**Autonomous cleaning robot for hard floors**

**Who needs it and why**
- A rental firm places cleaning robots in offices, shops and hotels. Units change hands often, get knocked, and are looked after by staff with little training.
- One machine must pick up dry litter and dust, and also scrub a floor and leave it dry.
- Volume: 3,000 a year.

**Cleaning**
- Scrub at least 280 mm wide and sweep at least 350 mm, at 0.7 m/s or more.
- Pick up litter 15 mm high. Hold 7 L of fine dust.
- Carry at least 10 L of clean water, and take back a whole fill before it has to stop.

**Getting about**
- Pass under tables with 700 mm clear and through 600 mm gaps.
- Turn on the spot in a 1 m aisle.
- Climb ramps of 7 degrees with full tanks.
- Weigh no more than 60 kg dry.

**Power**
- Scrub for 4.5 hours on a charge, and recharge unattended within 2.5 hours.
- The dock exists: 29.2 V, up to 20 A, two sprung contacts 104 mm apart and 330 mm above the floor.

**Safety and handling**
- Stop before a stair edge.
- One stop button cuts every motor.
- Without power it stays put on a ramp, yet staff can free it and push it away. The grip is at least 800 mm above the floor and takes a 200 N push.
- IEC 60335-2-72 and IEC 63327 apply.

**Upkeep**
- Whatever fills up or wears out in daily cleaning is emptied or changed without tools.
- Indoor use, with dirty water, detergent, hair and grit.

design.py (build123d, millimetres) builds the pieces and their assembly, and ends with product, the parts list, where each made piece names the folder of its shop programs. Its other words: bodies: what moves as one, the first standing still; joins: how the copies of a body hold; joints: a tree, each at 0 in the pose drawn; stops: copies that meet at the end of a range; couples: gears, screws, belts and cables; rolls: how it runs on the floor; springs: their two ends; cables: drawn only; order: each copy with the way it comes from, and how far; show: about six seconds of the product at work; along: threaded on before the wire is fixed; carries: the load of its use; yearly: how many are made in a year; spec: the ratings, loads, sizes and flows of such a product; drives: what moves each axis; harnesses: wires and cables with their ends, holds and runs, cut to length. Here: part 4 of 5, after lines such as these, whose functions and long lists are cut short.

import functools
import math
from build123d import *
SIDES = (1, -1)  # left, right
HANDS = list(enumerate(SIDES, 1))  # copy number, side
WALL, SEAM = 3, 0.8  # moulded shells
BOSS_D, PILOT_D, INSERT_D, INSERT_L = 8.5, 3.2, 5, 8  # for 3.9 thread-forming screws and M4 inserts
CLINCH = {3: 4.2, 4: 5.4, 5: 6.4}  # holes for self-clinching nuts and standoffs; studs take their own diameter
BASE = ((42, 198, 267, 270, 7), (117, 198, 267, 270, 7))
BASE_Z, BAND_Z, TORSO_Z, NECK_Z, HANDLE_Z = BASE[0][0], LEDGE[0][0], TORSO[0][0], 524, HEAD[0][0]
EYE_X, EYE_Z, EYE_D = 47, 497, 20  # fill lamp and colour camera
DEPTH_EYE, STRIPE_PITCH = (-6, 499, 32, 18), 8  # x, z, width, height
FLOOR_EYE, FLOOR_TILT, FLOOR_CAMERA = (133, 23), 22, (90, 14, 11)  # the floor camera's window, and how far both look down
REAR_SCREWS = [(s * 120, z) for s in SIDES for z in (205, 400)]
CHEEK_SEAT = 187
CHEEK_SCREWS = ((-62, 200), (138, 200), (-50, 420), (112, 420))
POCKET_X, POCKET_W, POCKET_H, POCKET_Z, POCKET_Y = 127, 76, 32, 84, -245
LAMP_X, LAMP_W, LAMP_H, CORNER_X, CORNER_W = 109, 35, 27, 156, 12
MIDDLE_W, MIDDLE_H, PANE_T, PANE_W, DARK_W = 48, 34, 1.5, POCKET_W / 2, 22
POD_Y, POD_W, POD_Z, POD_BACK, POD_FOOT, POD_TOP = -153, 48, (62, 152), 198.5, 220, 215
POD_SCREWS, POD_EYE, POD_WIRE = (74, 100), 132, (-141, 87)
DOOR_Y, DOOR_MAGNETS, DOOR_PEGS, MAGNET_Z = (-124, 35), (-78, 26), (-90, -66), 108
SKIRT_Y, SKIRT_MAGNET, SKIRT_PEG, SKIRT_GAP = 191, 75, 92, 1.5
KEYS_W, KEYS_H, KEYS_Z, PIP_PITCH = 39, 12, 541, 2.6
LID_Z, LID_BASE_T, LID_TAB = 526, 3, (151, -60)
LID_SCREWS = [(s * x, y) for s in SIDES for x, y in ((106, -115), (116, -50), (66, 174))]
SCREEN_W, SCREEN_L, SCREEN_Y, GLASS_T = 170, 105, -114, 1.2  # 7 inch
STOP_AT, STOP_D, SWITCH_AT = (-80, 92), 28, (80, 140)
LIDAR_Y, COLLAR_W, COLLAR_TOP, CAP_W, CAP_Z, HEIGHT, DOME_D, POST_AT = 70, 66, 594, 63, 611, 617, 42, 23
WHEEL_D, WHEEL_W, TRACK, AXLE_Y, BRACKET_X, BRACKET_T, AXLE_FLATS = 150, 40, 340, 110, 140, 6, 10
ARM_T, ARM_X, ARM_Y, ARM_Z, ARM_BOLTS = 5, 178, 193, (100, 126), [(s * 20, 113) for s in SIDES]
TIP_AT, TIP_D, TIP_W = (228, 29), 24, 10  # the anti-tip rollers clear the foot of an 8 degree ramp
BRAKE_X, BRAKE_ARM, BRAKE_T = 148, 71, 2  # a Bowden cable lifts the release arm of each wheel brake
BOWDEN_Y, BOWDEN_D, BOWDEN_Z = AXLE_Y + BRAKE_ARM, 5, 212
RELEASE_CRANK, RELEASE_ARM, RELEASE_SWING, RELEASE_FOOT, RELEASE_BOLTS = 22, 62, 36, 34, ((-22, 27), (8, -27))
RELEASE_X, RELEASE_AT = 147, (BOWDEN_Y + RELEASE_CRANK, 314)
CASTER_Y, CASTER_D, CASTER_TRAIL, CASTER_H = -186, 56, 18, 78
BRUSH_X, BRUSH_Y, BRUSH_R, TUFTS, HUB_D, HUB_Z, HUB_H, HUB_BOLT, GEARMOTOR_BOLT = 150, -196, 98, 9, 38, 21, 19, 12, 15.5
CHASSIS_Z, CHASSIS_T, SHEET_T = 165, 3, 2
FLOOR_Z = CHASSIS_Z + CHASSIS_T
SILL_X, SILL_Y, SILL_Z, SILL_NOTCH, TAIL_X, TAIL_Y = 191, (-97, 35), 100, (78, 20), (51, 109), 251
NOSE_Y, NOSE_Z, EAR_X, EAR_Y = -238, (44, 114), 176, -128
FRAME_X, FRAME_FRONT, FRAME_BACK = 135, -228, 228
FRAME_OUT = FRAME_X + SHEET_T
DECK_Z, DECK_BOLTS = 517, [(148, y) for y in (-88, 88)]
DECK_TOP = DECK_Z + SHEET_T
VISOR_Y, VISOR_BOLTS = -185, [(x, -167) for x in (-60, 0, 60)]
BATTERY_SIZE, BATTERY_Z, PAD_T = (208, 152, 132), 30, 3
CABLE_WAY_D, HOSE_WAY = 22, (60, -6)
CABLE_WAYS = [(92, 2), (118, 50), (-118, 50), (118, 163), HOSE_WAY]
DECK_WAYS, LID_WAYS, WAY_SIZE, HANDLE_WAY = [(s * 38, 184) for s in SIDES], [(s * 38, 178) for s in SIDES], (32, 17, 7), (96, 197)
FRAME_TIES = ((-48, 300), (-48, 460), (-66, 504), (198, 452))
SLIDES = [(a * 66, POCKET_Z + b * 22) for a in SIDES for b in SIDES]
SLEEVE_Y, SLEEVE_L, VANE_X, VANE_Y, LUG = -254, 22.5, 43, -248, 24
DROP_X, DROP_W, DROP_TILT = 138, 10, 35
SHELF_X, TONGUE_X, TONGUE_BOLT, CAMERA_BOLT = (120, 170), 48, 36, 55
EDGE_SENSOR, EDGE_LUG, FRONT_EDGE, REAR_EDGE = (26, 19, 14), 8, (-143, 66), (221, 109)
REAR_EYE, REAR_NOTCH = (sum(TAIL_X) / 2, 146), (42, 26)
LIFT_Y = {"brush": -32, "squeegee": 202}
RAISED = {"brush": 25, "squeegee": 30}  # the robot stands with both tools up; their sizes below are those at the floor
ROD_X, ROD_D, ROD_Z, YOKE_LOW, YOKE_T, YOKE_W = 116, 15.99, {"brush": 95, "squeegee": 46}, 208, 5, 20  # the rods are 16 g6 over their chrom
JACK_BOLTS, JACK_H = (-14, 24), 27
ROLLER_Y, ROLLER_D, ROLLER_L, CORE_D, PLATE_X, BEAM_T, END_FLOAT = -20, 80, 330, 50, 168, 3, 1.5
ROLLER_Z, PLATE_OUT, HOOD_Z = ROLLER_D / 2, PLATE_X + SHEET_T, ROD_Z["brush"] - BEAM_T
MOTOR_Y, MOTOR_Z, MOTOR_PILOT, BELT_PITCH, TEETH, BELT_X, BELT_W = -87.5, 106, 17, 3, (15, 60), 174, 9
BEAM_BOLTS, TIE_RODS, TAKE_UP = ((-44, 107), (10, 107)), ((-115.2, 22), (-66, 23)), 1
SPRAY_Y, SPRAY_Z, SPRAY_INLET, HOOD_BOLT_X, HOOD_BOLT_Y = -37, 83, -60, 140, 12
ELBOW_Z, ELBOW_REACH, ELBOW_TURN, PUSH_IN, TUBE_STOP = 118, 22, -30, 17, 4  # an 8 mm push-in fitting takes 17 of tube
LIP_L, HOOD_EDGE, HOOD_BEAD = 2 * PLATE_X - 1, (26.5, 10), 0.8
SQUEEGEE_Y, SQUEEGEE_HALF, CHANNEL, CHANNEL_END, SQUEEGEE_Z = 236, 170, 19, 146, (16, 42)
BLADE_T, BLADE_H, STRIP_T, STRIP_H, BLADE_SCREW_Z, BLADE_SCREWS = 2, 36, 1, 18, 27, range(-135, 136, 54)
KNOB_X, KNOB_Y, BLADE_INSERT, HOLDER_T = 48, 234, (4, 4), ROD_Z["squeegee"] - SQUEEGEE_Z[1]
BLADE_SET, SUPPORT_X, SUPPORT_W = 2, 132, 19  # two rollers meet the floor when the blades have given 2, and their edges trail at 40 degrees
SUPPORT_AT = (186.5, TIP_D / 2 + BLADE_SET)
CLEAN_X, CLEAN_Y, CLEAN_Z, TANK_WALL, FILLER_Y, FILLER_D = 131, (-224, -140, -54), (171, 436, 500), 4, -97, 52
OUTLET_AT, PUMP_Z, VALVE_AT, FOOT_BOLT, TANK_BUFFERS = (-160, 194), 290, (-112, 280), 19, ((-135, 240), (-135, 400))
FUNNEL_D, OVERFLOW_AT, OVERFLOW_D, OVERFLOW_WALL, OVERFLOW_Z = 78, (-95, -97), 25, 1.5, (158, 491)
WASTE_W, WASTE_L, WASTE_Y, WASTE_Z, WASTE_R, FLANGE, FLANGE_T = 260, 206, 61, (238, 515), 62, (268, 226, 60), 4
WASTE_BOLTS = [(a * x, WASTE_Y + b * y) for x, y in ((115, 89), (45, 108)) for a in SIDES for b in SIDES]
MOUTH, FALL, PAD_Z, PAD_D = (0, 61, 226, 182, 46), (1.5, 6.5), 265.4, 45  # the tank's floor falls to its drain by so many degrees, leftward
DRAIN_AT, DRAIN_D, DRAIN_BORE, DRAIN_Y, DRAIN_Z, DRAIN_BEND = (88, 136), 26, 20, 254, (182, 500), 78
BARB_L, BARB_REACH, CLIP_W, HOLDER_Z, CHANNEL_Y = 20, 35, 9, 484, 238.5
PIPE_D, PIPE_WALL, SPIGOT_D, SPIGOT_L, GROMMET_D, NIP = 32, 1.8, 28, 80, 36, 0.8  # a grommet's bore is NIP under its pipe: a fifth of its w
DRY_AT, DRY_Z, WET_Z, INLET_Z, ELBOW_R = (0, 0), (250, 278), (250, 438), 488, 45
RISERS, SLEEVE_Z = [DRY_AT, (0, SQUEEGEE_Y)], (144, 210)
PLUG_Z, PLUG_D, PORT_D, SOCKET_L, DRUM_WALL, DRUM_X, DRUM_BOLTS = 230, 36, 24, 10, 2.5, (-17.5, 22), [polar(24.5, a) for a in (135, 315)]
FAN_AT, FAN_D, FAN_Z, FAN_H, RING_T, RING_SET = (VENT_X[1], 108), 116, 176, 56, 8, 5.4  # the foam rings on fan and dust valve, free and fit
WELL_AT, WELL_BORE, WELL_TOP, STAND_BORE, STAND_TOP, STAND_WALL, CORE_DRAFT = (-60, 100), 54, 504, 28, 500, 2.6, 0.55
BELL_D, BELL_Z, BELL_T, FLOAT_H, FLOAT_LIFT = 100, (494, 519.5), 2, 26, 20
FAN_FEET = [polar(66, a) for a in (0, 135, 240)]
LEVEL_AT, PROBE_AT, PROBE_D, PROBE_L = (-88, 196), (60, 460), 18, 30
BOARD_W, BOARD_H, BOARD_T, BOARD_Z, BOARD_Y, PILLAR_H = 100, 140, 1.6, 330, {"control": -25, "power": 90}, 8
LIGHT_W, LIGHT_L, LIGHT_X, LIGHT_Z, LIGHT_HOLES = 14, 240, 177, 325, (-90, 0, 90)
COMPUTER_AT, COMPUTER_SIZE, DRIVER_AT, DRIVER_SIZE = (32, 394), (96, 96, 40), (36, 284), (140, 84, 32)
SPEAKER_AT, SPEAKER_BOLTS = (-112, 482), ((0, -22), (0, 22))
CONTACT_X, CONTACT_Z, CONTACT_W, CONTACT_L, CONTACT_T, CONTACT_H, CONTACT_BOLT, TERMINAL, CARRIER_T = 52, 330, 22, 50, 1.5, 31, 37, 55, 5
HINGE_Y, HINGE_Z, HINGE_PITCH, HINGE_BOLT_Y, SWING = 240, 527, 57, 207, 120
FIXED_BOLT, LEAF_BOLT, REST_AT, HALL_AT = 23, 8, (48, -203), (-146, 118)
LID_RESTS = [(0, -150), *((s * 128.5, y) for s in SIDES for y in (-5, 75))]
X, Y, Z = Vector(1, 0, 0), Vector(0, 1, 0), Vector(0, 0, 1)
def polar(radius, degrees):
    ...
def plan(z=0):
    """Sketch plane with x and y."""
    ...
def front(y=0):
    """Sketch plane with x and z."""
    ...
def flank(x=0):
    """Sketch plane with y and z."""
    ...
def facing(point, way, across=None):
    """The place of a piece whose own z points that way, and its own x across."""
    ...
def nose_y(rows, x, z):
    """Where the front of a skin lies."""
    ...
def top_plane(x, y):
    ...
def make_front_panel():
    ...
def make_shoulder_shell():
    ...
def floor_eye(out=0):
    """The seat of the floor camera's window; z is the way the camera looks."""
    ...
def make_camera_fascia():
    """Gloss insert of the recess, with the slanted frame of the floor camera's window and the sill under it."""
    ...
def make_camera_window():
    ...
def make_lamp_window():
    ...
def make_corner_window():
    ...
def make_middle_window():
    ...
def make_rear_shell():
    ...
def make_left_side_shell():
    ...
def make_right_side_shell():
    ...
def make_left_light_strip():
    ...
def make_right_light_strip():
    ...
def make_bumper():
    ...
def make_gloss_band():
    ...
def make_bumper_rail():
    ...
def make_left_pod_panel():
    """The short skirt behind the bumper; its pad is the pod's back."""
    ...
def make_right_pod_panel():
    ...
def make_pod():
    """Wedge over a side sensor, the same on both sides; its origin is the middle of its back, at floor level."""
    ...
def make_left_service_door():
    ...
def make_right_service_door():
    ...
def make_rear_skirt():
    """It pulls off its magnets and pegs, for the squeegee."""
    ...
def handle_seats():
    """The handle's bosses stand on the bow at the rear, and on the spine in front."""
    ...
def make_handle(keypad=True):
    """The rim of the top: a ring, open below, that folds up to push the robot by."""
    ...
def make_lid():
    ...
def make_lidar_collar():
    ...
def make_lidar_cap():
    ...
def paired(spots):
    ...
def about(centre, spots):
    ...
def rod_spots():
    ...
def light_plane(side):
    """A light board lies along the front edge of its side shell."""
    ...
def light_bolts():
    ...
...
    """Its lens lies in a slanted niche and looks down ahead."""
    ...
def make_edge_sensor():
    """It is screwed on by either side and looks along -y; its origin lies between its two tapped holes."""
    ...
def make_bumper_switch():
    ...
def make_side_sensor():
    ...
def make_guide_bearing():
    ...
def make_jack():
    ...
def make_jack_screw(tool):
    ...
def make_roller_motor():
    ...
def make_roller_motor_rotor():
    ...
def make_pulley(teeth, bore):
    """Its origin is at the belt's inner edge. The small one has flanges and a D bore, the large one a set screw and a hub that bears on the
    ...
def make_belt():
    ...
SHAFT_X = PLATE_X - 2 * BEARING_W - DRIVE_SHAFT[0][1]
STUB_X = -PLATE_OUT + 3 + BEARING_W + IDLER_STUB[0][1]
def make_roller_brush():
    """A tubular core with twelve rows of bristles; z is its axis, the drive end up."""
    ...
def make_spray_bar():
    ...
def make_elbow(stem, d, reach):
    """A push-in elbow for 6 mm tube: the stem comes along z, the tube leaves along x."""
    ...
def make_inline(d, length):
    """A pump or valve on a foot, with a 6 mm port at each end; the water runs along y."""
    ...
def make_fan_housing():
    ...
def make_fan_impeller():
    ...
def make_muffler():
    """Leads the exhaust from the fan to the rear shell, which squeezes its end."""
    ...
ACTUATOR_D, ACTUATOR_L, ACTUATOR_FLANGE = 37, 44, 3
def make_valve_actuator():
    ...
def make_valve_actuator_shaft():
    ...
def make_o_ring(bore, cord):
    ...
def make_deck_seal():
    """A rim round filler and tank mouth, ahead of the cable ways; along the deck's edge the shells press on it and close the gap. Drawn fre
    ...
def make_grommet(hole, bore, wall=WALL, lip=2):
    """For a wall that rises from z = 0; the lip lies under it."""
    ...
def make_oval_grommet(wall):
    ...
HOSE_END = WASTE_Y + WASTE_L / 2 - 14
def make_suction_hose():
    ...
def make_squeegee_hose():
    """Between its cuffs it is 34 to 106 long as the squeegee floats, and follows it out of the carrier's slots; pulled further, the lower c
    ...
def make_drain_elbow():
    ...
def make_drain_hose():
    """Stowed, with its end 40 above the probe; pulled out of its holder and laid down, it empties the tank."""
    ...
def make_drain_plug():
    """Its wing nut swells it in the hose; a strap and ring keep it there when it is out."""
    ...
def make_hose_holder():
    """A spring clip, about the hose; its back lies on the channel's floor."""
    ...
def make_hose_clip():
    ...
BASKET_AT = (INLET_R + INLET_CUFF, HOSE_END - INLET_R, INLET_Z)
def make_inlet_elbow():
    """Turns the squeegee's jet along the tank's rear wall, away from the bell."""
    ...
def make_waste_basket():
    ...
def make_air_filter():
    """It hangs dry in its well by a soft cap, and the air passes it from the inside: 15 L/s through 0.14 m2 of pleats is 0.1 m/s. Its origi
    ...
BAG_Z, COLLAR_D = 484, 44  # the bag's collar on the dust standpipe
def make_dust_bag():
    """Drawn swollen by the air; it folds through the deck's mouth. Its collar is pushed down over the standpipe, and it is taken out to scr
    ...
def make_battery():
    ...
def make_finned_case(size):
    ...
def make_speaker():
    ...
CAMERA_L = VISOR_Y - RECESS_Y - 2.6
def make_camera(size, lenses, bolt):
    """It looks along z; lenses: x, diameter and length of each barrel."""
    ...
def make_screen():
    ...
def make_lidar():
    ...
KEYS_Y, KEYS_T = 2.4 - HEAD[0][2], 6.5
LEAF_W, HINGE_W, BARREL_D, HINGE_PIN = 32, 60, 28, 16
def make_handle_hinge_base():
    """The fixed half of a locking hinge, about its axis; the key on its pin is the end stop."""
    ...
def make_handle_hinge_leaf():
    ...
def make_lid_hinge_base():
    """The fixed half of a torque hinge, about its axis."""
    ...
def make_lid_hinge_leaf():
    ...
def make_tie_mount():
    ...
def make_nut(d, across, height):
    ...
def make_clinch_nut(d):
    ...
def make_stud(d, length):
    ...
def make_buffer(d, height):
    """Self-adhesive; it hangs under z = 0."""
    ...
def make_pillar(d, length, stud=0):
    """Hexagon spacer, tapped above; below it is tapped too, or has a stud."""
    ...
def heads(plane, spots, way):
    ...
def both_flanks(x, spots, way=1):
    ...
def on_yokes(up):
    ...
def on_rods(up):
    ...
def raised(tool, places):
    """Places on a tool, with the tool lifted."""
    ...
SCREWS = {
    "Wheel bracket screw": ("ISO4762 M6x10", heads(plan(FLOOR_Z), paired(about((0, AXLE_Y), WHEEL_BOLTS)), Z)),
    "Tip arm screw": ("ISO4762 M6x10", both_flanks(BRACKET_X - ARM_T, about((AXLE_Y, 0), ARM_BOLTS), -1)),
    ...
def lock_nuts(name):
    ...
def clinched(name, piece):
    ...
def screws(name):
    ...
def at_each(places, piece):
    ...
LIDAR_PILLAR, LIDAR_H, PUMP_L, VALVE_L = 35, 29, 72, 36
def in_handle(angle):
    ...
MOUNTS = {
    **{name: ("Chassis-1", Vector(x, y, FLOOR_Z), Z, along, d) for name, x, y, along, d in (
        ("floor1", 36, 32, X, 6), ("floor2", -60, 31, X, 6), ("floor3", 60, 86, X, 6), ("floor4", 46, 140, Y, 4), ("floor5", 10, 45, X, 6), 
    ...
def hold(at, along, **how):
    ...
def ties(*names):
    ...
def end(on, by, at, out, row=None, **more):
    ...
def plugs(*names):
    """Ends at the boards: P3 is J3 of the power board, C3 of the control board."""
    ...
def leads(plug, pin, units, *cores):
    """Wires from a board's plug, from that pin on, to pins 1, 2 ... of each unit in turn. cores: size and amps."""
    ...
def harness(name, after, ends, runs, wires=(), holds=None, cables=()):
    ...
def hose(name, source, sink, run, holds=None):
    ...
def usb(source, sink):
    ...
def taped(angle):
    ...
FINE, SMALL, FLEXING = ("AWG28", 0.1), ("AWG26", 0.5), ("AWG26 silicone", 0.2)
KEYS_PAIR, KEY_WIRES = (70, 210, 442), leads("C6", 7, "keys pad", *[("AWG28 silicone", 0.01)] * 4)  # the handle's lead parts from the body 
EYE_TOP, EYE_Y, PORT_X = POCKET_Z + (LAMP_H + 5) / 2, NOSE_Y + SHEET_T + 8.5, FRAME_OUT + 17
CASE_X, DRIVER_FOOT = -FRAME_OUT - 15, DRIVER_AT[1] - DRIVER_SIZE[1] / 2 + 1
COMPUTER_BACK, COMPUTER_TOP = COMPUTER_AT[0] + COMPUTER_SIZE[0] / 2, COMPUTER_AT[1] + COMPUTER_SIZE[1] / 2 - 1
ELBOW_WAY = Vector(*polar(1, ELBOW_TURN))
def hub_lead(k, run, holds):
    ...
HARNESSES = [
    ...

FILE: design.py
    harness("Wheels", "Unit nut-5",
            {**plugs("P3", "P4"), "supply": end("Wheel driver-1", "XT60", (CASE_X, 14, DRIVER_FOOT), -Z, Y), "can": end("Wheel driver-1", "JST PH 3", (CASE_X, -4, DRIVER_FOOT), -Z, Y)},
            [["P3", 49, "fork"], ["P4", 70, [148, 78, 225], "fork", 115, [88, 50, 206], "floor1", 105, "floor2"], ["floor2", 120, [-132, 16, 203], "supply"], ["floor2", 135, [-134, 0, 208], "can"]],
            leads("P3", 1, "supply", *[("AWG14 silicone", 9.8)] * 2) + leads("P4", 1, "can", *[SMALL] * 3), {**ties("floor1", "floor2"), "fork": hold((124, 80, 208), (1, 0.4, 0.3))}),
    hub_lead(1, [66, "hanger1", 190, [118, 50, 168], [90, 48, 192], "floor5", 185, [-70, 42, 184], [-130, 41, 198]], ties("hanger1", "floor5")),
    hub_lead(2, [66, "hanger2", 150, [-116, 52, 168], [-114, 54, 194], [-136, 64, 208]], ties("hanger2")),
    harness("Fan", "Unit nut-5", {**plugs("P5"), "fan": end("Fan housing-1", "lead", Vector(*FAN_AT, FAN_Z + 8) + polar(FAN_D / 2, -20), (*polar(1, -20), 0))},
            [["P5", 150, [138, 110, 205], "floor3", 74, "fan"]], leads("P5", 1, "fan", *[("AWG18 silicone", 5.5)] * 4, *[("AWG22", 0.01)] * 2), ties("floor3")),
    harness("Roller", "Unit nut-5", {**plugs("P6"), "motor": end("Roller motor-1", "lead", (PLATE_X - MOTOR_L, MOTOR_Y, MOTOR_Z + RAISED["brush"]), -X, Y)},
            [{"via": ["P6", 185, [138, 34, 206], [102, 8, 194], [92, 2, 166], [82, -14, 150], "under1", 75, "under2"], "cover": "braid"},
             {"via": ["under2", 175, [-25, -88, 146], [20, -96, 130], "motor"], "cover": "braid"}],
            leads("P6", 1, "motor", *[("AWG20 silicone", 3.9)] * 2, *[("AWG22 silicone", 0.01)] * 3), ties("under1", "under2")),
    harness("Lifts", "Unit nut-5",
            {**plugs("C3"), **{tool: end(f"{tool.title()} lift actuator-1", "lead", (42, y + s * 10.5, FLOOR_Z + JACK_H / 2), Y * s, X) for (tool, y), s in zip(LIFT_Y.items(), SIDES)},
             **{f"valve{k}": end(f"Valve actuator-{k}", "lead", (54, y, PLUG_Z - ACTUATOR_D / 2), -Z, X) for k, (_, y) in enumerate(RISERS, 1)}},
            [["C3", 100, [138, 8, 222], "fork", 90, [44, -2, 194], "brush"], ["fork", 60, [64, 8, 198], "valve1"], ["fork", 160, [70, 45, 220], [46, 95, 205], "floor4", 55, "squeegee"],
             ["floor4", 120, [56, 180, 194], [56, 202, 196], [54, 226, 194], "valve2"]],
            [*(w for pin, tool in zip((1, 6), LIFT_Y) for w in leads("C3", pin, tool, SMALL, SMALL, FINE, FINE, FINE)), *leads("C3", 11, "valve1", SMALL, SMALL), *leads("C3", 13, "valve2", SMALL, SMALL)],
            {**ties("floor4"), "fork": hold((88, 14, 218), X)}),
    harness("Link", "Unit nut-5", plugs("P10", "C1"), [["P10", 70, [178, 30, 363], "C1"]], leads("P10", 1, "C1", *[("AWG24", 2.5)] * 2, *[("AWG24", 0.8)] * 6, *[FINE] * 14)),
    harness("Water", "Unit nut-5", {**plugs("C4"), "pump": end("Water pump-1", "lead", (PORT_X, OUTLET_AT[0] + 13, PUMP_Z + 26), Y, Z),
                                      "valve": end("Water valve-1", "lead", (PORT_X, VALVE_AT[0] - 12, VALVE_AT[1] + 12), -Y, Z)},
            [["C4", 37, "left2", 55, [146, -134, 332], "pump"], ["left2", 90, [144, -138, 330], [148, -138, 302], "valve"]],
            leads("C4", 1, "pump", *[("AWG24", 0.5)] * 2) + leads("C4", 3, "valve", *[("AWG24", 0.2)] * 2), ties("left2")),
    harness("Level", "Unit nut-5", {**plugs("C5"), "level": end("Level sensor-1", "lead", Vector(FRAME_OUT + 5, *LEVEL_AT) + (0, *polar(14, 50)), (0, *polar(1, 50)), X)},
            [["C5", 80, [146, -48, 224], "level"]], leads("C5", 1, "level", *[FINE] * 3)),
    harness("Left light", "Light board screw-1", {**plugs("C7"), "strip": {"board": "Light board-1", "ref": "J1"}}, [["C7", 100, [150, -102, 400], [152, -98, 432], "strip"]], leads("C7", 1, "strip", SMALL, SMALL)),
    harness("Nose", "Side sensor-2",
            {"C2": {**plugs("C2")["C2"], "after": "Unit nut-5"}, "middle": end("Range sensor-3", "JST PH 4", (0, EYE_Y, POCKET_Z + CORNER_W / 2 + 3), Z, X),
             **{f"{name}{k}": end(f"{piece}-{k}", by, (s * x, y, z), out, row) for k, s in HANDS for name, piece, by, x, y, z, out, row in (
                 ("brush", "Brush gearmotor", "lead", BRUSH_X, BRUSH_Y, NOSE_Z[0] + SHEET_T + GEARMOTOR_L, Z, X), ("lamp", "Headlamp", "JST XH 2", LAMP_X, EYE_Y + 1.5, EYE_TOP, Z, X),
                 ("corner", "Range sensor", "JST PH 4", CORNER_X, EYE_Y, EYE_TOP, Z, X), ("drop", "Drop sensor", "JST PH 4", DROP_X, EYE_Y, EYE_TOP, Z, X),
                 ("bump", "Bumper switch", "JST PH 3", VANE_X, EYE_Y - 4, POCKET_Z + 21, Z, X), ("side", "Side sensor", "JST PH 4", POD_BACK + 6, POD_Y + 9, POD_EYE - 9, -Z, Y),
                 ("edge", "Edge sensor", "JST PH 4", EAR_X + EDGE_SENSOR[2] / 2, FRONT_EDGE[0] - EDGE_SENSOR[0] / 2, FRONT_EDGE[1] - 10, -Y, X))}},
            [["C2", 85, [147, -72, 224], "left1", 130, [168, -146, 200], [168, -163, 166], "outer1", 40, "inner1", 60, "nose1", 100, "nose2", 80, "nose3", 60, "inner2", 40, "outer2"],
             ["outer1", 145, [160, -164, 112], [168, -141, 87], [198, -141, 87], "side1"], ["outer1", 42, "brush1"], ["inner1", 50, "corner1"], ["inner1", 50, "lamp1"], ["inner1", 45, "drop1"],
             ["nose1", 60, "bump1"], ["nose1", 110, [20, -222, 122], "middle"], ["nose2", 50, "bump2"],
             ["inner2", 50, "corner2"], ["inner2", 50, "lamp2"], ["inner2", 45, "drop2"], ["outer2", 42, "brush2"], ["outer2", 140, [-160, -160, 112], [-168, -141, 87], [-198, -141, 87], "side2"],
             *([f"outer{k}", 115, [s * 164, -168, 90], [s * 168, -172, 56], f"edge{k}"] for k, s in HANDS)],
            [*leads("C2", 1, "brush1", *[("AWG24", 0.5)] * 2), *leads("C2", 3, "brush2", *[("AWG24", 0.5)] * 2), *leads("C2", 5, "lamp1 lamp2", SMALL, SMALL),
             *leads("C2", 7, "side1 edge1 corner1 drop1 middle drop2 corner2 edge2 side2", *[("AWG28", 0.5)] * 2, FINE, FINE), *leads("C2", 11, "bump1", *[FINE] * 3), *leads("C2", 14, "bump2", *[FINE] * 3)],
            {**ties("nose1", "nose2", "nose3"), "left1": {**ties("left1")["left1"], "after": "Unit nut-5"},
             **{f"outer{k}": hold((s * 158, -182, 138), (s * 0.4, 1, 0.3)) for k, s in HANDS}, **{f"inner{k}": hold((s * 135, -212, 136), (s, 0.6, 0)) for k, s in HANDS}}),
    harness("Rear", "Unit nut-5",
            {**plugs("C8"), **{f"range{k}": end(f"Range sensor-{k + 3}", "JST PH 4", (s * REAR_EYE[0], TAIL_Y - CHASSIS_T - 8.5, REAR_EYE[1] - CORNER_W / 2 - 3), -Z, X) for k, s in HANDS},
             **{f"edge{k}": end(f"Edge sensor-{k + 2}", "JST PH 4", (s * (ARM_X - ARM_T - EDGE_SENSOR[2] / 2), REAR_EDGE[0] + EDGE_SENSOR[0] / 2, REAR_EDGE[1] - 10), Y, X) for k, s in HANDS}},
            [["C8", 150, [140, 20, 215], [126, 62, 184], "floor6", 146, [122, 148, 184], [120, 166, 166], [130, 184, 150], "rear1", 90, [150, 238, 118], "edge1"],
             ["rear1", 60, [128, 232, 150], "fork", 60, [92, 232, 118], "range1"], ["fork", 68, "rear2", 95, "rear3", 90, [-84, 226, 158], "rear4", 90, [-150, 238, 118], "edge2"],
             ["rear3", 80, [-72, 226, 122], "range2"]],
            leads("C8", 1, "edge1 range1 range2 edge2", *[("AWG28", 0.2)] * 2, FINE, FINE), {**ties("floor6", "rear1", "rear2", "rear3", "rear4"), "fork": hold((104, 228, 146), X)}),
    harness("Upper", "Filler cap-1",
            {**plugs("C6", "P7"), "strip": {"board": "Light board-2", "ref": "J1"},
             "level": end("Level probe-1", "lead", (WASTE_W / 2 + PROBE_L, *PROBE_AT), X, Z), "hall": end("Handle switch-1", "lead", (*HALL_AT, DECK_TOP - 18), -Z, Y),
             "keys": {"by": "PicoBlade 4", "at": list(KEYS_PAIR), "out": list(X), "row": list(Y), "mates": "Keypad.keys"},
             "computer": end("Computer-1", "JST XH 6", (CASE_X, COMPUTER_BACK, 434), Y, X), "sound1": end("Computer-1", "JST PH 2", (CASE_X - 13, COMPUTER_BACK, 434), Y, Z),
             "sound2": end("Computer-1", "JST PH 2", (CASE_X, 50, COMPUTER_TOP), Z, Y),
             **{f"speaker{k}": end(f"Speaker-{k}", "lead", (s * (FRAME_OUT + 8), SPEAKER_AT[0] + 17, SPEAKER_AT[1] - 6 * s), Y, Z) for k, s in HANDS},
             **{f"usb{k}": end("Computer-1", "USB-C", (CASE_X, 20 * k - 16, COMPUTER_TOP), Z, X, keyed="either port will do") for k, _ in HANDS},
             "camera1": end("Forward camera-1", "USB-C", (0, VISOR_Y, EYE_Z), Y, X),
             "camera2": end("Floor camera-1", "USB-C", camera_seat().from_local_coords((0, -FLOOR_CAMERA[1] / 2, 3.5)), -camera_seat().y_dir, X, exit=list(-camera_seat().z_dir))},
            [["C6", 60, "left4", 125, "left5", 110, [144, 165, 436], [128, 192, 436], "bar1", 125, "bar3", 85, "bar2", 105, [-128, 192, 436], [-144, 165, 436], "right1", 85, "right5", 105, "right2", 95, [-146, -82, 456], "right3",
              110, [-138, -152, 448], "fork"],
             ["speaker1", 27, "left3", 90, "left4"], ["level", 75, [166, 42, 454], "left4"], ["P7", 85, [149, 76, 430], "left5"],
             ["bar1", 33, "keys"],
             ["right1", 50, "computer"], ["right1", 55, "sound1"], ["right1", 85, [-146, 104, 462], "hall"],
             ["usb1", 59, "right2"], ["usb2", 80, "right2"], ["sound2", 130, [-150, 30, 490], "right2"], ["right2", 60, "speaker2"], ["right2", 85, [-156, -76, 460], "strip"],
             ["fork", 95, [-22, -146, 492], "camera1"], ["fork", 115, [-20, -158, 472], "camera2"]],
            [*leads("C6", 1, "level", *[FINE] * 3), *leads("C6", 4, "hall", *[FINE] * 3), *KEY_WIRES[::2], *leads("C6", 11, "strip", SMALL, SMALL),
             *leads("P7", 1, "computer", *[("AWG22", 1.6)] * 4, SMALL, SMALL),
             *([f"SOUND_{k}{pole}", f"sound{k}.{p}", f"speaker{k}.{p}", f"AWG26 {colour}", 0.5] for k, _ in HANDS for p, pole, colour in ((1, "P", "orange"), (2, "N", "grey")))],
            {**ties("left3", "left4", "left5", "right1", "right2", "right3", "right5"), "fork": hold((-75, -154, 466), (1, 0, 0.3)),
             **{f"bar{k}": hold((x, FRAME_TIES[3][0], FRAME_TIES[3][1] - 7.5), X, tie="Frame tie-4") for k, x in enumerate((100, -100, -20), 1)}},
            [usb(f"usb{k}", f"camera{k}") for k, _ in HANDS]),
    harness("Keypad", "Handle leaf screw-1",
            {"keys": {"by": "PicoBlade 4", "at": list(KEYS_PAIR), "out": list(-X), "row": list(Y), "mates": "Upper.keys", "after": "@handle"},
             "pad": end("Keypad-1", "JST PH 4", (0, KEYS_Y + KEYS_T, KEYS_Z), Y, X, fitted_in_place=True)},
            [["keys", 30, "bar"], {"via": ["bar", 265, [24, 208, 466], [84, 200, 478], [96, 197, 505], [96, 197, 549], [120, 182, 553], "ring1"], "cover": "braid"},
             {"via": ["ring1", 0, *(list(in_handle(a)) for a in (24, 12, 3)), "ring2", 0, *(list(in_handle(a)) for a in (-25, -35)), "ring3", 0, *(list(in_handle(a)) for a in (-55, -65)), "ring4"], "dressed": True},
             ["ring4", 62, [10, -200, 538], "pad"]], KEY_WIRES[1::2],
            {**ties("ring1"), "bar": hold((42, FRAME_TIES[3][0] + 6, FRAME_TIES[3][1]), X, tie="Frame tie-4", after="@handle"), **{f"ring{k}": taped(a) for k, a in enumerate((-12, -45, -76), 2)}}),
    harness("Stop", "Lidar screw-1",
            {**{name: {**plug, "after": "@lid"} for name, plug in plugs("P8", "P9").items()},
             **{name: end(copy, by, top_plane(*at).offset(-28).origin, -top_plane(*at).z_dir, X) for name, copy, by, at in (
                 ("stop", "Stop button-1", "JST PH 4", STOP_AT), ("switch", "Main switch-1", "JST XH 2", SWITCH_AT))}},
            [["P8", 80, [154, 92, 416], [152, 112, 411], "left8", 95, [142, 168, 424], [124, 182, 432], "bar"], ["P9", 65, [150, 100, 412], [148, 114, 410], "left8"],
             {"via": ["bar", 310, [72, 184, 415], [56, 180, 385], [38, 182, 440], [38, 183, 517], "lid1"], "cover": "braid"}, ["lid1", 150, [0, 115, 540], [-60, 102, 536], "stop"],
             ["lid1", 130, [40, 118, 535], [62, 104, 533], [80, 122, 533], "switch"]],
            leads("P8", 1, "stop", *[FLEXING] * 4) + leads("P9", 1, "switch", *[("AWG22 silicone", 2.2)] * 2),
            {**ties("lid1"), "left8": {**ties("left8")["left8"], "after": "@lid"}, "bar": hold((92, FRAME_TIES[3][0] - 6, FRAME_TIES[3][1]), X, tie="Frame tie-4", after="@lid")}),
    harness("Lid", "Lidar screw-1",
            {**{f"usb{k}": end("Computer-1", "USB-C", (CASE_X, COMPUTER_BACK, 374 + 12 * k), Y, X, keyed="either port will do", after="@lid") for k, _ in HANDS},
             "lidar": end("Lidar-1", "USB-C", (-25, LIDAR_Y - 8, LID_Z + LIDAR_PILLAR + 5), -X, Y),
             "screen": end("Touch screen-1", "USB-C", top_plane(0, SCREEN_Y).from_local_coords((-32, 35, -13)), top_plane(0, 0).y_dir, X)},
            [["usb1", 45, "right4"], ["usb2", 45, "right4"], {"via": ["right4", 420, [-136, 182, 385], [-85, 186, 325], [-40, 183, 390], [-38, 183, 517], "lid2"], "cover": "braid"},
             ["lid2", 95, [-64, 82, 556], "lidar"], ["lid2", 120, "lid3", 100, [-55, -28, 540], "screen"]],
            holds={**ties("lid2", "lid3"), "right4": {**ties("right4")["right4"], "after": "@lid"}}, cables=[usb("usb1", "lidar"), usb("usb2", "screen")]),
    hose("Pump hose", ("Water strainer-1", (PORT_X, OUTLET_AT[0], OUTLET_AT[1] + 18), Z), ("Water pump-1", (PORT_X, OUTLET_AT[0], PUMP_Z - PUMP_L / 2 - 10), -Z), ["in", 32, "out"]),
    hose("Valve hose", ("Water pump-1", (PORT_X, OUTLET_AT[0], PUMP_Z + PUMP_L / 2 + 10), Z), ("Water valve-1", (PORT_X, VALVE_AT[0], VALVE_AT[1] + VALVE_L / 2 + 10), Z), ["in", 120, [155, -135, 364], "out"]),
    hose("Spray hose", ("Water valve-1", (PORT_X, VALVE_AT[0], VALVE_AT[1] - VALVE_L / 2 - 10), -Z), ("Spray elbow-1", Vector(SPRAY_INLET, SPRAY_Y, ELBOW_Z + RAISED["brush"]) + ELBOW_WAY * ELBOW_REACH, ELBOW_WAY),
         ["in", 100, [156, -98, 218], "left7", 295, [136, -7, 204], [85, -8, 204], [*HOSE_WAY, 166], [46, -42, 138], [0, -58, 140], "out"], ties("left7")),
]

if __name__ == "__main__":
    wheels = [((s * TRACK / 2, AXLE_Y, WHEEL_D / 2), X * s, Y) for s in SIDES]
    caster, caster_axle = Location((0, CASTER_Y, 0)), (CASTER_Y + CASTER_TRAIL, CASTER_D / 2)
    brushes, nose = paired([(BRUSH_X, BRUSH_Y)]), NOSE_Y + SHEET_T
    roller, motor = (ROLLER_Y, ROLLER_Z), (MOTOR_Y, MOTOR_Z)
    bearings = raised("brush", [((x, *roller), X) for x in (PLATE_X - 2 * BEARING_W, PLATE_X - BEARING_W, 3 - PLATE_OUT)])
    deck, squeegee, fan = Location(Z * RAISED["brush"]), Location((0, SQUEEGEE_Y, RAISED["squeegee"])), Location((*FAN_AT, FAN_Z))
    tips, supports = both_flanks(ARM_X, [TIP_AT]), raised("squeegee", both_flanks(SUPPORT_X, [SUPPORT_AT], -1))
    edges = [((s * x - EDGE_SENSOR[2] / 2, *at), X, Y) for x, at in ((EAR_X + EDGE_SENSOR[2] / 2, FRONT_EDGE), (ARM_X - ARM_T - EDGE_SENSOR[2] / 2, REAR_EDGE)) for s in SIDES]
    ranges = [((s * CORNER_X, nose, POCKET_Z), -Y, X) for s in SIDES] + [((0, nose, POCKET_Z), -Y, Z)] + [((x, TAIL_Y - CHASSIS_T, z), Y, Z) for x, z in paired([REAR_EYE])]
    stop, switch = top_plane(*STOP_AT), top_plane(*SWITCH_AT)

    drain, float_z = Vector(*DRAIN_AT, DRAIN_Z[0]), BELL_Z[0] - FLOAT_LIFT - FLOAT_H

    def on_valves(x, way=X):
        return [((x, y, PLUG_Z), way, Y) for _, y in RISERS]

    def upright(z, spots, piece):
        return [Location((x, y, z)) * piece for x, y in spots]

    assembly = Compound(children=[
        Location() * make_chassis(),  # Chassis-1
        *at_each([((0, AXLE_Y, 0), Z, X * s) for s in SIDES], make_wheel_bracket()),  # Wheel bracket
        *at_each(wheels, make_hub_stator()),  # Hub motor stator
        *at_each(wheels, make_hub_brake()),  # Hub motor brake
        *at_each([((s * BRAKE_X - BRAKE_T / 2, AXLE_Y, WHEEL_D / 2), X, Y) for s in SIDES], make_brake_arm()),  # Hub motor brake arm
        *upright(FLOOR_Z + SHEET_T, paired([(BRAKE_X, BOWDEN_Y)]), make_cable_adjuster()),  # Cable adjuster
        facing((-FRAME_OUT, *RELEASE_AT), X, Y) * make_release_housing(),  # Brake release housing-1
        facing((-RELEASE_X, *RELEASE_AT), X, (0, *polar(1, RELEASE_SWING / 2))) * make_release_lever(),  # Brake release lever-1
        *at_each(wheels, make_hub_rotor()),  # Hub motor rotor
        *at_each(wheels, make_tyre()),  # Tyre
        *at_each(both_flanks(BRACKET_X, [(AXLE_Y, WHEEL_D / 2)], -1), make_nut(12, 18, 6)),  # Axle nut
        Location() * make_left_tip_arm(),  # Left tip arm-1
        Location() * make_right_tip_arm(),  # Right tip arm-1
        *at_each(tips, make_tip_stud()),  # Tip roller stud
        *at_each(tips, make_tip_roller()),  # Tip roller
        caster * make_caster_bracket(),  # Caster bracket-1
        caster * make_caster_plate(),  # Caster plate-1
        caster * make_caster_fork(),  # Caster fork-1
        facing((0, *caster_axle), X) * make_caster_wheel(CASTER_D, 24),  # Caster wheel-1
        *at_each(both_flanks(25.2, [caster_axle]), make_caster_wheel(44, 17.6)),  # Caster side roller
        *at_each([((0, AXLE_Y, 0), Z, X * s) for s in SIDES], make_battery_hanger()),  # Battery hanger
        Location((0, AXLE_Y, 0)) * make_battery_cradle(),  # Battery cradle-1
        Location((0, AXLE_Y, BATTERY_Z)) * make_battery(),  # Battery-1
        *at_each([((0, AXLE_Y, BATTERY_Z - PAD_T), Z, X), ((0, AXLE_Y, CHASSIS_Z), -Z, X), ((0, -135, FLOOR_Z), Z, X)], make_foam_pad()),  # Foam pad
        Location() * make_nose_bracket(),  # Nose bracket-1
        *upright(NOSE_Z[0] + SHEET_T, brushes, make_gearmotor()),  # Brush gearmotor
        *upright(NOSE_Z[0] + SHEET_T, brushes, make_gearmotor_shaft()),  # Brush gearmotor shaft
        *upright(HUB_Z, brushes, make_brush_hub()),  # Brush hub
        *upright(HUB_Z - 2, [(x, y + s * HUB_BOLT) for x, y in brushes for s in SIDES], make_round((0, 0), (2, 0), (2, 12), (0, 12))),  # Brush peg
        *at_each([((x + 18.5, y, HUB_Z + SET_SCREW_AT), X) for x, y in brushes] + [((BELT_X + BELT_W / 2, ROLLER_Y + FLAT_AT + 16, ROLLER_Z + RAISED["brush"]), Y)], make_round((0, 0), (2, 0), (2, -15.5), (1.5, -16), (0, -16))),  # Set screw
        Location((-BRUSH_X, BRUSH_Y, 0)) * make_side_brush(),  # Side brush-1
        *at_each([((s * LAMP_X, nose, POCKET_Z), -Y, X) for s in SIDES], make_eye(LAMP_W, 14)),  # Headlamp
        *at_each(ranges, make_eye(CORNER_W, 12)),  # Range sensor
        *at_each(edges, make_edge_sensor()),  # Edge sensor
        *at_each([((s * DROP_X, nose, POCKET_Z), -Y, X) for s in SIDES], make_drop_sensor()),  # Drop sensor
        *at_each([((s * VANE_X, nose, POCKET_Z), -Y, X) for s in SIDES], make_bumper_switch()),  # Bumper switch
        *at_each(heads(front(NOSE_Y), SLIDES, Y), make_round((4, -1), (7.5, -1), (7.5, 0), (5, 0), (5, 6.5), (4, 6.5))),  # Bumper bush
        *at_each(heads(front(SLEEVE_Y), SLIDES, Y), make_bumper_sleeve()),  # Bumper sleeve
        *at_each(heads(front(NOSE_Y - 1), SLIDES, -Y), make_bumper_spring()),  # Bumper spring
        *at_each(heads(front(SLEEVE_Y + SLEEVE_L), SLIDES, Y), make_tube(12, 4.3, 1)),  # Bumper washer
        Location() * make_bumper(),  # Bumper-1
        Location() * make_gloss_band(),  # Gloss band-1
        Location() * make_bumper_rail(),  # Bumper rail-1
        *at_each([((s * (POCKET_X - PANE_W / 2), POCKET_Y, POCKET_Z), -Y, X) for s in SIDES], make_lamp_window()),  # Lamp window
        *at_each([((s * DROP_X, POCKET_Y, POCKET_Z), -Y, X) for s in SIDES], make_corner_window()),  # Corner window
        facing((0, nose_y(BASE, 0, POCKET_Z) + PANE_T + 0.2, POCKET_Z), -Y, X) * make_middle_window(),  # Middle window-1
        Location() * make_left_pod_panel(),  # Left pod panel-1
        Location() * make_right_pod_panel(),  # Right pod panel-1
        *at_each([((s * POD_BACK, POD_Y, 0), Z, X * s) for s in SIDES], make_pod()),  # Pod
        *at_each([((s * POD_BACK, POD_Y, POD_EYE), X * s, Y) for s in SIDES], make_side_sensor()),  # Side sensor
        *upright(FLOOR_Z, rod_spots(), make_guide_bearing()),  # Guide bearing
        *upright(ROD_Z["brush"] + RAISED["brush"], rod_spots()[:2], make_guide_rod()),  # Guide rod
        *upright(ROD_Z["squeegee"] + RAISED["squeegee"], rod_spots()[2:], make_squeegee_rod()),  # Squeegee rod
        *upright(ROD_Z["squeegee"] + RAISED["squeegee"], rod_spots()[2:], make_float_spring()),  # Float spring
        *at_each(on_rods(YOKE_T), make_tube(22, 6.6, 2)),  # Rod washer
        *at_each(on_yokes(0), make_lift_yoke()),  # Lift yoke
        Location((0, LIFT_Y["brush"], FLOOR_Z)) * make_jack(),  # Brush lift actuator-1
        Location((0, LIFT_Y["brush"], FLOOR_Z + RAISED["brush"])) * make_jack_screw("brush"),  # Brush lift ram-1
        Location((0, LIFT_Y["squeegee"], FLOOR_Z)) * make_jack(),  # Squeegee lift actuator-1
        Location((0, LIFT_Y["squeegee"], FLOOR_Z + RAISED["squeegee"])) * make_jack_screw("squeegee"),  # Squeegee lift ram-1
        deck * make_deck_beam(),  # Deck beam-1
        deck * flank(PLATE_X).location * make_drive_plate(),  # Drive plate-1
        deck * flank(-PLATE_OUT).location * make_idle_plate(),  # Idle plate-1
        *at_each(raised("brush", heads(flank(-PLATE_X), TIE_RODS, X)), make_tray_rail()),  # Tray rail
        deck * flank(-LIP_L / 2).location * make_sweeping_lip(),  # Sweeping lip-1
        deck * make_brush_hood(),  # Brush hood-1
        deck * facing((-LIP_L / 2, *HOOD_EDGE), X, Y) * make_hood_seal(),  # Hood seal-1
        *at_each(raised("brush", [((x, ROLLER_Y, 0), X, Y) for x in (PLATE_X - 1, -PLATE_OUT)]), make_end_seal()),  # End seal
        deck * make_debris_tray(),  # Debris tray-1
        deck * Location((0, SPRAY_Y, SPRAY_Z)) * make_spray_bar(),  # Spray bar-1
        deck * facing((SPRAY_INLET, SPRAY_Y, ELBOW_Z), Z, ELBOW_WAY) * make_elbow(PUSH_IN + TUBE_STOP, 13, ELBOW_REACH),  # Spray elbow-1
        deck * facing((PLATE_X, *motor), X, Y) * make_roller_motor(),  # Roller motor-1
        deck * facing((PLATE_X, *motor), X, Y) * make_roller_motor_rotor(),  # Roller motor rotor-1
        deck * facing((BELT_X, *motor), X, Y) * make_pulley(TEETH[0], 5.04),  # Motor pulley-1
        deck * facing((BELT_X, *roller), X, Y) * make_pulley(TEETH[1], 8.01),  # Roller pulley-1
        deck * flank(BELT_X).location * make_belt(),  # Belt-1
        deck * flank(PLATE_OUT).location * make_belt_guard(),  # Belt guard-1
        deck * facing((PLATE_X - BEARING_HOUSING[0][1], *roller), X, Y) * make_bearing_housing(),  # Bearing housing-1
        *at_each(bearings, make_tube(BEARING_D, 13, BEARING_W)),  # Bearing outer ring
        *at_each(bearings, make_tube(12.5, 8, BEARING_W)),  # Bearing inner ring
        deck * facing((SHAFT_X, *roller), X, Y) * make_drive_shaft(),  # Drive shaft-1
        deck * facing((SHAFT_X + DOG_AT, ROLLER_Y - 12, ROLLER_Z), Y) * make_round((0, 0), (2, 0), (2, 24), (0, 24)),  # Drive pin-1
        deck * facing((STUB_X, *roller), -X) * make_idler_stub(),  # Idler stub-1
        deck * facing((0, *roller), X, Y) * make_roller_brush(),  # Roller brush-1
        deck * facing((-PLATE_OUT, *roller), X, Y) * make_roller_cap(),  # Roller cap-1
        Location(Z * RAISED["squeegee"]) * make_squeegee_carrier(),  # Squeegee carrier-1
        *at_each(supports, make_tip_stud()),  # Support roller stud
        *at_each(supports, make_tip_roller()),  # Support roller
        squeegee * make_squeegee_body(),  # Squeegee body-1
        *upright(SQUEEGEE_Z[1] + RAISED["squeegee"], paired([(KNOB_X, KNOB_Y)]), make_tube(6, 5, -8)),  # Knob insert
        *at_each([(p - way * (BLADE_T + STRIP_T + 0.1), way) for p, way in SCREWS["Blade screw"][1]], make_tube(BLADE_INSERT[0], 3, -BLADE_INSERT[1])),  # Blade insert
        squeegee * make_front_blade(),  # Front blade-1
        squeegee * make_rear_blade(),  # Rear blade-1
        squeegee * make_front_clamp_strip(),  # Front clamp strip-1
        squeegee * make_rear_clamp_strip(),  # Rear clamp strip-1
        Location((0, SQUEEGEE_Y, 0)) * make_squeegee_hose(),  # Squeegee hose-1
        *upright(SLEEVE_Z[0], RISERS, make_riser_sleeve()),  # Riser sleeve
        *upright(PLUG_Z, RISERS, make_suction_valve()),  # Suction valve
        *at_each(on_valves(DRUM_X[1] - PLUG_PLAY, -X), make_suction_valve_plug()),  # Suction valve plug
        *at_each(on_valves(DRUM_X[1] - PLUG_PLAY - sum(GLAND_Z) / 2), make_o_ring(GLAND_D - 0.35, 2)),  # Valve O-ring
        *at_each(on_valves(DRUM_X[1]), make_valve_actuator()),  # Valve actuator
        *at_each(on_valves(DRUM_X[1]), make_valve_actuator_shaft()),  # Valve actuator shaft
        Location((*DRY_AT, DRY_Z[0])) * make_dust_riser(),  # Dust riser-1
        Location((0, SQUEEGEE_Y, WET_Z[0])) * make_water_riser(),  # Water riser-1
        Location((*DRY_AT, PAD_Z - (RING_SET + RING_T) / 2)) * make_riser_gasket(),  # Riser gasket-1
        Location((*WELL_AT, FAN_Z + FAN_H)) * make_fan_gasket(),  # Fan gasket-1
        Location((*DRY_AT, SLEEVE_Z[0])) * make_round((SPIGOT_D / 2 - 0.9, -3), (18.5, -3), (18.5, 12), (CUFF_BORE / 2, 12), (CUFF_BORE / 2, 0), (SPIGOT_D / 2, 0), (SPIGOT_D / 2 - 0.9, -2)),  # Wiper cuff-1
        *upright(CHASSIS_Z, RISERS, make_grommet(GROMMET_D, PIPE_D - NIP)),  # Pipe grommet
        *upright(CHASSIS_Z, CABLE_WAYS, make_grommet(CABLE_WAY_D, CABLE_WAY_D - 4)),  # Cable grommet
        fan * make_fan_housing(),  # Fan housing-1
        fan * make_fan_impeller(),  # Fan impeller-1
        fan * make_muffler(),  # Exhaust muffler-1
        *upright(FLOOR_Z, about(FAN_AT, FAN_FEET), make_round((0, -5), (2, -5), (2, 0), (7.5, 0), (7.5, 8), (2, 8), (2, 18), (0, 18))),  # Fan mount
        Location() * make_left_side_frame(),  # Left side frame-1
        Location() * make_right_side_frame(),  # Right side frame-1
        *at_each(heads(flank(-FRAME_X), FRAME_TIES, X), make_frame_tie()),  # Frame tie
        Location() * make_top_deck(),  # Top deck-1
        Location() * make_deck_seal(),  # Deck seal-1
        Location() * make_drip_shield(),  # Drip shield-1
        Location() * make_hinge_crossbar(),  # Hinge crossbar-1
        *upright(DECK_Z, DECK_WAYS, make_oval_grommet(SHEET_T)),  # Deck grommet
        *upright(LID_Z - LID_BASE_T, LID_WAYS, make_oval_grommet(LID_BASE_T)),  # Lid grommet
        Location((*HANDLE_WAY, DECK_TOP)) * make_round((5, 1, 0.8), (7, 1), (7, 0), (6.1, 0), (6.1, -11), (5, -11)),  # Cable bush-1
        Location() * make_clean_tank(),  # Clean tank-1
        Location((0, FILLER_Y, FILLER_TOP)) * make_filler_funnel(),  # Filler funnel-1
        Location((0, FILLER_Y, FILLER_TOP + 2.4)) * make_round((0, 0), (17, 0), (17, -8), (THROAT_D / 2, -8), (THROAT_D / 2 + 0.3, -5), (THROAT_D / 2 + 0.3, 0), (24, 0), (24, 2.5), (6, 2.5), (10, 9, 1), (0, 9)),  # Filler cap-1
        Location((*OVERFLOW_AT, OVERFLOW_Z[0])) * make_overflow_pipe(),  # Overflow pipe-1
        Location((*OVERFLOW_AT, CLEAN_Z[0])) * make_grommet(OVERFLOW_HOLE, OVERFLOW_D - NIP, TANK_WALL, 1),  # Overflow grommet-1
        facing((CLEAN_X - TANK_WALL, *OUTLET_AT), X) * make_grommet(OUTLET_D, OUTLET_D - 4 - NIP, TANK_WALL, 1),  # Outlet grommet-1
        *at_each(both_flanks(FRAME_X, TANK_BUFFERS), make_buffer(20, 5)),  # Tank buffer
        facing((FRAME_OUT + 17, *OUTLET_AT), X, Z) * make_elbow(30, OUTLET_D - 4, 18),  # Water strainer-1
        facing((FRAME_OUT, OUTLET_AT[0], PUMP_Z), X, Y) * make_inline(26, PUMP_L),  # Water pump-1
        facing((FRAME_OUT, *VALVE_AT), X, Y) * make_inline(24, VALVE_L),  # Water valve-1
        facing((FRAME_OUT, *LEVEL_AT), X) * make_round((0, -3.8), (10.5, -3.8), (10.5, 0), (14, 0), (14, 10), (0, 10)),  # Level sensor-1
        facing((WASTE_W / 2, *PROBE_AT), X) * make_stud(PROBE_D, PROBE_L),  # Level probe-1
        *at_each([((FRAME_X, *PROBE_AT), -X), ((FRAME_OUT, *PROBE_AT), X)], make_nut(PROBE_D, 24, 4)),  # Probe nut
        Location() * make_waste_tank(),  # Waste tank-1
        facing((0, WASTE_Y, DECK_Z), -Z, X) * make_tank_gasket(),  # Tank gasket-1
        *at_each(heads(plan(WASTE_Z[1] - FLANGE_T), WASTE_BOLTS, -Z), make_tube(9, 3.2, 0.8)),  # Tank washer
        Location((*MOUTH[:2], DECK_TOP)) * make_lid_gasket(),  # Lid gasket-1
        Location() * make_suction_hose(),  # Suction hose-1
        facing((0, HOSE_END, INLET_Z), -Y, X) * make_inlet_elbow(),  # Inlet elbow-1
        facing(BASKET_AT, X) * make_waste_basket(),  # Waste basket-1
        Location((*WELL_AT, WELL_TOP)) * make_air_filter(),  # Air filter-1
        Location((*WELL_AT, BELL_Z[0])) * make_separator_bell(),  # Separator bell-1
        Location((*WELL_AT, float_z)) * make_shut_off_float(),  # Shut off float-1
        Location((*WELL_AT, float_z)) * make_tube(well_d(float_z) + 7, well_d(float_z) - NIP, -6),  # Float stop-1
        Location() * make_dust_bag(),  # Dust bag-1
        Location((*DRY_AT, BAG_Z - 2)) * make_tube(COLLAR_D, STAND_BORE + 2 * STAND_WALL - NIP, 6),  # Bag collar-1
        Location(drain) * make_drain_elbow(),  # Drain elbow-1
        Location(drain + Z * (BARB_REACH - BARB_L)) * make_tube(DRAIN_D, DRAIN_BORE, 2 * BARB_L - 1),  # Drain sleeve-1
        Location() * make_drain_hose(),  # Drain hose-1
        *at_each([(drain + way * (BARB_REACH + past), way, X) for way, past in ((Z, 6), (Z, -14), (Y, -13))], make_hose_clip()),  # Drain hose clip
        Location((DRAIN_AT[0], DRAIN_Y, DRAIN_Z[1])) * make_drain_plug(),  # Drain plug-1
        Location((DRAIN_AT[0], DRAIN_Y, HOLDER_Z)) * make_hose_holder(),  # Drain hose holder-1
        facing((FRAME_OUT + PILLAR_H, BOARD_Y["control"], BOARD_Z), X, Y) * make_control_board(),  # Control board-1
        facing((FRAME_OUT + PILLAR_H, BOARD_Y["power"], BOARD_Z), X, Y) * make_power_board(),  # Power board-1
        *[light_plane(s).location * make_light_board() for s in SIDES],  # Light board
        *at_each(both_flanks(FRAME_OUT, light_bolts()), make_pillar(3, LIGHT_X - FRAME_OUT)),  # Light board pillar
        *at_each(both_flanks(FRAME_OUT, CHEEK_SCREWS), make_pillar(4, CHEEK_SEAT - FRAME_OUT)),  # Shell pillar
        facing((-FRAME_OUT, *COMPUTER_AT), -X, Y) * make_finned_case(COMPUTER_SIZE),  # Computer-1
        facing((-FRAME_OUT, *DRIVER_AT), -X, Y) * make_finned_case(DRIVER_SIZE),  # Wheel driver-1
        *at_each([((s * FRAME_OUT, *SPEAKER_AT), X * s, Y) for s in SIDES], make_speaker()),  # Speaker
        *at_each([((s * (CONTACT_X + REAR_SCREWS[0][0]) / 2, FRAME_BACK, CONTACT_Z), Y, X) for s in SIDES], make_contact_carrier()),  # Contact carrier
        *at_each([((s * CONTACT_X, FRAME_BACK + CARRIER_T, CONTACT_Z), Y, X) for s in SIDES], make_charging_contact()),  # Charging contact
        Location() * make_front_panel(),  # Front panel-1
        Location() * make_shoulder_shell(),  # Shoulder shell-1
        Location() * make_camera_fascia(),  # Camera fascia-1
        floor_eye().location * make_camera_window(),  # Camera window-1
        Location() * make_camera_bracket(),  # Camera bracket-1
        facing((0, VISOR_Y, EYE_Z), -Y, X) * make_camera((124, 22, CAMERA_L), [(EYE_X, EYE_D, 5)], (CAMERA_BOLT, 0)),  # Forward camera-1
        facing((-EYE_X, VISOR_Y - CAMERA_L, EYE_Z), -Y) * make_round((0, 0), (EYE_D / 2, 0), (EYE_D / 2, 5, 1), (3.5, 5), (2, 4), (0, 4)),  # Fill lamp lens-1
        *at_each([((DEPTH_EYE[0], VISOR_Y - CAMERA_L, DEPTH_EYE[1] + s * STRIPE_PITCH / 2), -Y, X) for s in SIDES], make_box(17, 6.4, 4, 1)),  # Depth sensor lens
        camera_seat().location * make_camera(FLOOR_CAMERA, [(x, 10, 0.8) for x in (-30, 0, 30)], (TONGUE_BOLT, -2)),  # Floor camera-1
        Location() * make_rear_shell(),  # Rear shell-1
        Location() * make_rear_skirt(),  # Rear skirt-1
        Location() * make_left_side_shell(),  # Left side shell-1
        Location() * make_right_side_shell(),  # Right side shell-1
        Location() * make_left_light_strip(),  # Left light strip-1
        Location() * make_right_light_strip(),  # Right light strip-1
        Location() * make_left_service_door(),  # Left service door-1
        Location() * make_right_service_door(),  # Right service door-1
        *at_each(both_flanks(SILL_X, [(y, MAGNET_Z) for y in DOOR_MAGNETS]) + heads(front(TAIL_Y), paired([(SKIRT_MAGNET, MAGNET_Z)]), Y), make_round((0, 0), (5, 0), (5, 3), (0, 3))),  # Door magnet
        *upright(HINGE_Z, paired([(HINGE_PITCH, HINGE_Y)]), make_handle_hinge_base()),  # Handle hinge base

        *upright(HINGE_Z, paired([(HINGE_PITCH, HINGE_Y)]), make_handle_hinge_leaf()),  # Handle hinge leaf
        *at_each(both_flanks(HINGE_PITCH + HINGE_W / 2, [(HINGE_Y, HINGE_Z)]), make_round((0, -6), (7, -6), (7, 4, 1.5), (0, 4))),  # Handle hinge button
        Location((0, HINGE_Y, HINGE_Z)) * make_lid_hinge_base(),  # Lid hinge base-1
        Location((0, HINGE_Y, HINGE_Z)) * make_lid_hinge_leaf(),  # Lid hinge leaf-1
        *at_each(heads(plan(DECK_TOP), LID_RESTS, -Z), make_buffer(10, 4)),  # Lid rest
        *at_each(heads(plan(LID_Z), paired([LID_TAB]), -Z), make_buffer(10, 2)),  # Lid buffer
        *upright(DECK_TOP, paired([REST_AT]), make_round((0, 0), (8, 0), (6, HANDLE_Z - DECK_TOP), (0, HANDLE_Z - DECK_TOP))),  # Handle rest
        Location((*HALL_AT, DECK_TOP)) * make_round((0, -18), (4, -18), (4, 0), (6, 0), (6, 5), (0, 5)),  # Handle switch-1
        Location((*HALL_AT, DECK_Z - 4)) * make_nut(8, 13, 4),  # Switch nut-1
        Location((*HALL_AT, HANDLE_Z - 2)) * make_round((0, 0), (3, 0), (3, 2), (0, 2)),  # Handle magnet-1
        Location() * make_handle(),  # Handle-1
        Location() * make_handle_spine(),  # Handle spine-1
        Location() * make_handle_bow(),  # Handle bow-1
        facing((0, KEYS_Y, KEYS_Z), Y, X) * make_box(KEYS_W - 0.4, KEYS_H - 0.1, KEYS_T, 5),  # Keypad-1
        *at_each(heads(front(KEYS_Y), paired([(12, KEYS_Z)]), -Y), make_round((0, 0), (4, 0), (4, 1, 0.5), (0, 1))),  # Thumb key
        *at_each(heads(front(KEYS_Y), [(0, KEYS_Z + k * PIP_PITCH) for k in (-1, 0, 1)], -Y), make_round((0, 0), (0.8, 0), (0.8, 0.4), (0, 0.4))),  # Keypad lamp
        Location() * make_lid(),  # Lid-1
        Location() * make_lid_base(),  # Lid base-1
        top_plane(0, SCREEN_Y).location * make_screen(),  # Touch screen-1
        stop.location * make_round((0, -28), (7.5, -28), (7.5, -12), (8, -12), (8, 0), (11, 0), (11, 4), (STOP_D / 2, 4), (STOP_D / 2, 18, 3), (0, 18)),  # Stop button-1
        stop.offset(-WALL - 4).location * make_nut(16, 20, 4),  # Stop button nut-1
        Location((0, LIDAR_Y, LID_Z + LIDAR_PILLAR)) * make_lidar(),  # Lidar-1
        Location((0, LIDAR_Y, LID_Z + LIDAR_PILLAR + LIDAR_H)) * make_round((0, 0), (DOME_D / 2, 0), (DOME_D / 2, 22, 1), (0, 22)),  # Lidar window-1
        *at_each(heads(plan(LID_Z + LIDAR_PILLAR), lidar_bolts(), -Z), make_pillar(3, LIDAR_PILLAR, 5)),  # Lidar pillar
        *at_each(heads(plan(LID_Z - LID_BASE_T), lidar_bolts(), -Z), make_tube(7, 3, 1)),  # Lidar seal
        Location() * make_lidar_collar(),  # Lidar collar-1
        Location() * make_lidar_cap(),  # Lidar cap-1
        *at_each([(p, -Z) for p in handle_seats()] + heads(plan(LID_Z), LID_SCREWS, -Z), make_tube(INSERT_D, 4, -INSERT_L)),  # Boss insert
        switch.location * make_round((0, -28), (7.5, -28), (7.5, -12), (8, -12), (8, 0), (9.5, 0), (9.5, 2, 1), (6, 2), (6, 3), (0, 3)),  # Main switch-1
        switch.offset(-WALL - 4).location * make_nut(16, 20, 4),  # Main switch nut-1
        *at_each([mount[1:4] for mount in MOUNTS.values()], make_tie_mount()),  # Tie mount
        *clinched("Clinch nut M5", make_clinch_nut(5)),  # Clinch nut M5
        *clinched("Clinch nut M4", make_clinch_nut(4)),  # Clinch nut M4
        *clinched("Clinch stud M4", make_stud(4, 12)),  # Clinch stud M4
        *clinched("Clinch stud M3", make_stud(3, 10)),  # Clinch stud M3
        *clinched("Board standoff", make_tube(CLINCH[3], 3, SHEET_T + PILLAR_H)),  # Board standoff
        *clinched("Tank standoff", make_tube(CLINCH[3], 3, 8)),  # Tank standoff
        *lock_nuts("Yoke nut"),  # Yoke nut
        *lock_nuts("Guard nut"),  # Guard nut
        *lock_nuts("Fan nut"),  # Fan nut
        *lock_nuts("Unit nut"),  # Unit nut
        *lock_nuts("Speaker nut"),  # Speaker nut
        *lock_nuts("Shield nut"),  # Shield nut
        *lock_nuts("Holder nut"),  # Holder nut
        *lock_nuts("Contact nut"),  # Contact nut
        *lock_nuts("Terminal nut"),  # Terminal nut
        *lock_nuts("Lid leaf nut"),  # Lid leaf nut
        *screws("Wheel bracket screw"),  # Wheel bracket screw
        *screws("Tip arm screw"),  # Tip arm screw
        *screws("Caster bracket screw"),  # Caster bracket screw
        *screws("Caster screw"),  # Caster screw
        *screws("Hanger screw"),  # Hanger screw
        *screws("Cradle screw"),  # Cradle screw
        *screws("Nose screw"),  # Nose screw
        *screws("Frame screw"),  # Frame screw
        *screws("Sensor screw"),  # Sensor screw
        *screws("Front edge screw"),  # Front edge screw
        *screws("Rear edge screw"),  # Rear edge screw
        *screws("Rear sensor screw"),  # Rear sensor screw
        *screws("Valve screw"),  # Valve screw
        *screws("Holder screw"),  # Holder screw
        *screws("Bumper screw"),  # Bumper screw
        *screws("Pod screw"),  # Pod screw
        *screws("Guide screw"),  # Guide screw
        *screws("Jack fixing screw"),  # Jack fixing screw
        *screws("Rod foot screw"),  # Rod foot screw
        *screws("Rod head screw"),  # Rod head screw
        *screws("Beam screw"),  # Beam screw
        *screws("Tray rail screw"),  # Tray rail screw
        *screws("Spray bar screw"),  # Spray bar screw
        *screws("Hood screw"),  # Hood screw
        *screws("Roller drive screw"),  # Roller drive screw
        *screws("Cap thumb screw"),  # Cap thumb screw
        *screws("Squeegee knob"),  # Squeegee knob
        *screws("Blade screw"),  # Blade screw
        *screws("Board screw"),  # Board screw
        *screws("Light board screw"),  # Light board screw
        *screws("Frame tie screw"),  # Frame tie screw
        *screws("Tank screw"),  # Tank screw
        *screws("Deck screw"),  # Deck screw
        *screws("Crossbar screw"),  # Crossbar screw
        *screws("Camera bracket screw"),  # Camera bracket screw
        *screws("Camera screw"),  # Camera screw
        *screws("Shoulder shell screw"),  # Shoulder shell screw
        *screws("Front panel screw"),  # Front panel screw
        *screws("Carrier screw"),  # Carrier screw
        *screws("Contact screw"),  # Contact screw
        *screws("Terminal screw"),  # Terminal screw
        *screws("Handle hinge screw"),  # Handle hinge screw
        *screws("Handle leaf screw"),  # Handle leaf screw
        *screws("Lid hinge screw"),  # Lid hinge screw
        *screws("Bow screw"),  # Bow screw
        *screws("Spine screw"),  # Spine screw
        *screws("Lid screw"),  # Lid screw
        *screws("Lidar screw"),  # Lidar screw
        *screws("Rear shell screw"),  # Rear shell screw
        *screws("Side shell screw"),  # Side shell screw
    ])


# ---------------------------------------------------------------- product

GRAPHITE, CHARCOAL, PEWTER, BLACK, GLOSS = "#3a3a3c plastic", "#252526 plastic", "#505053 plastic", "#161617 plastic", "#0b0b0d paint"
INFRARED = "#08080a plastic"  # black to the eye, clear to the sensors
POWDER, INOX = ("steel DC01", "black paint"), ("stainless steel 304", "stainless steel")
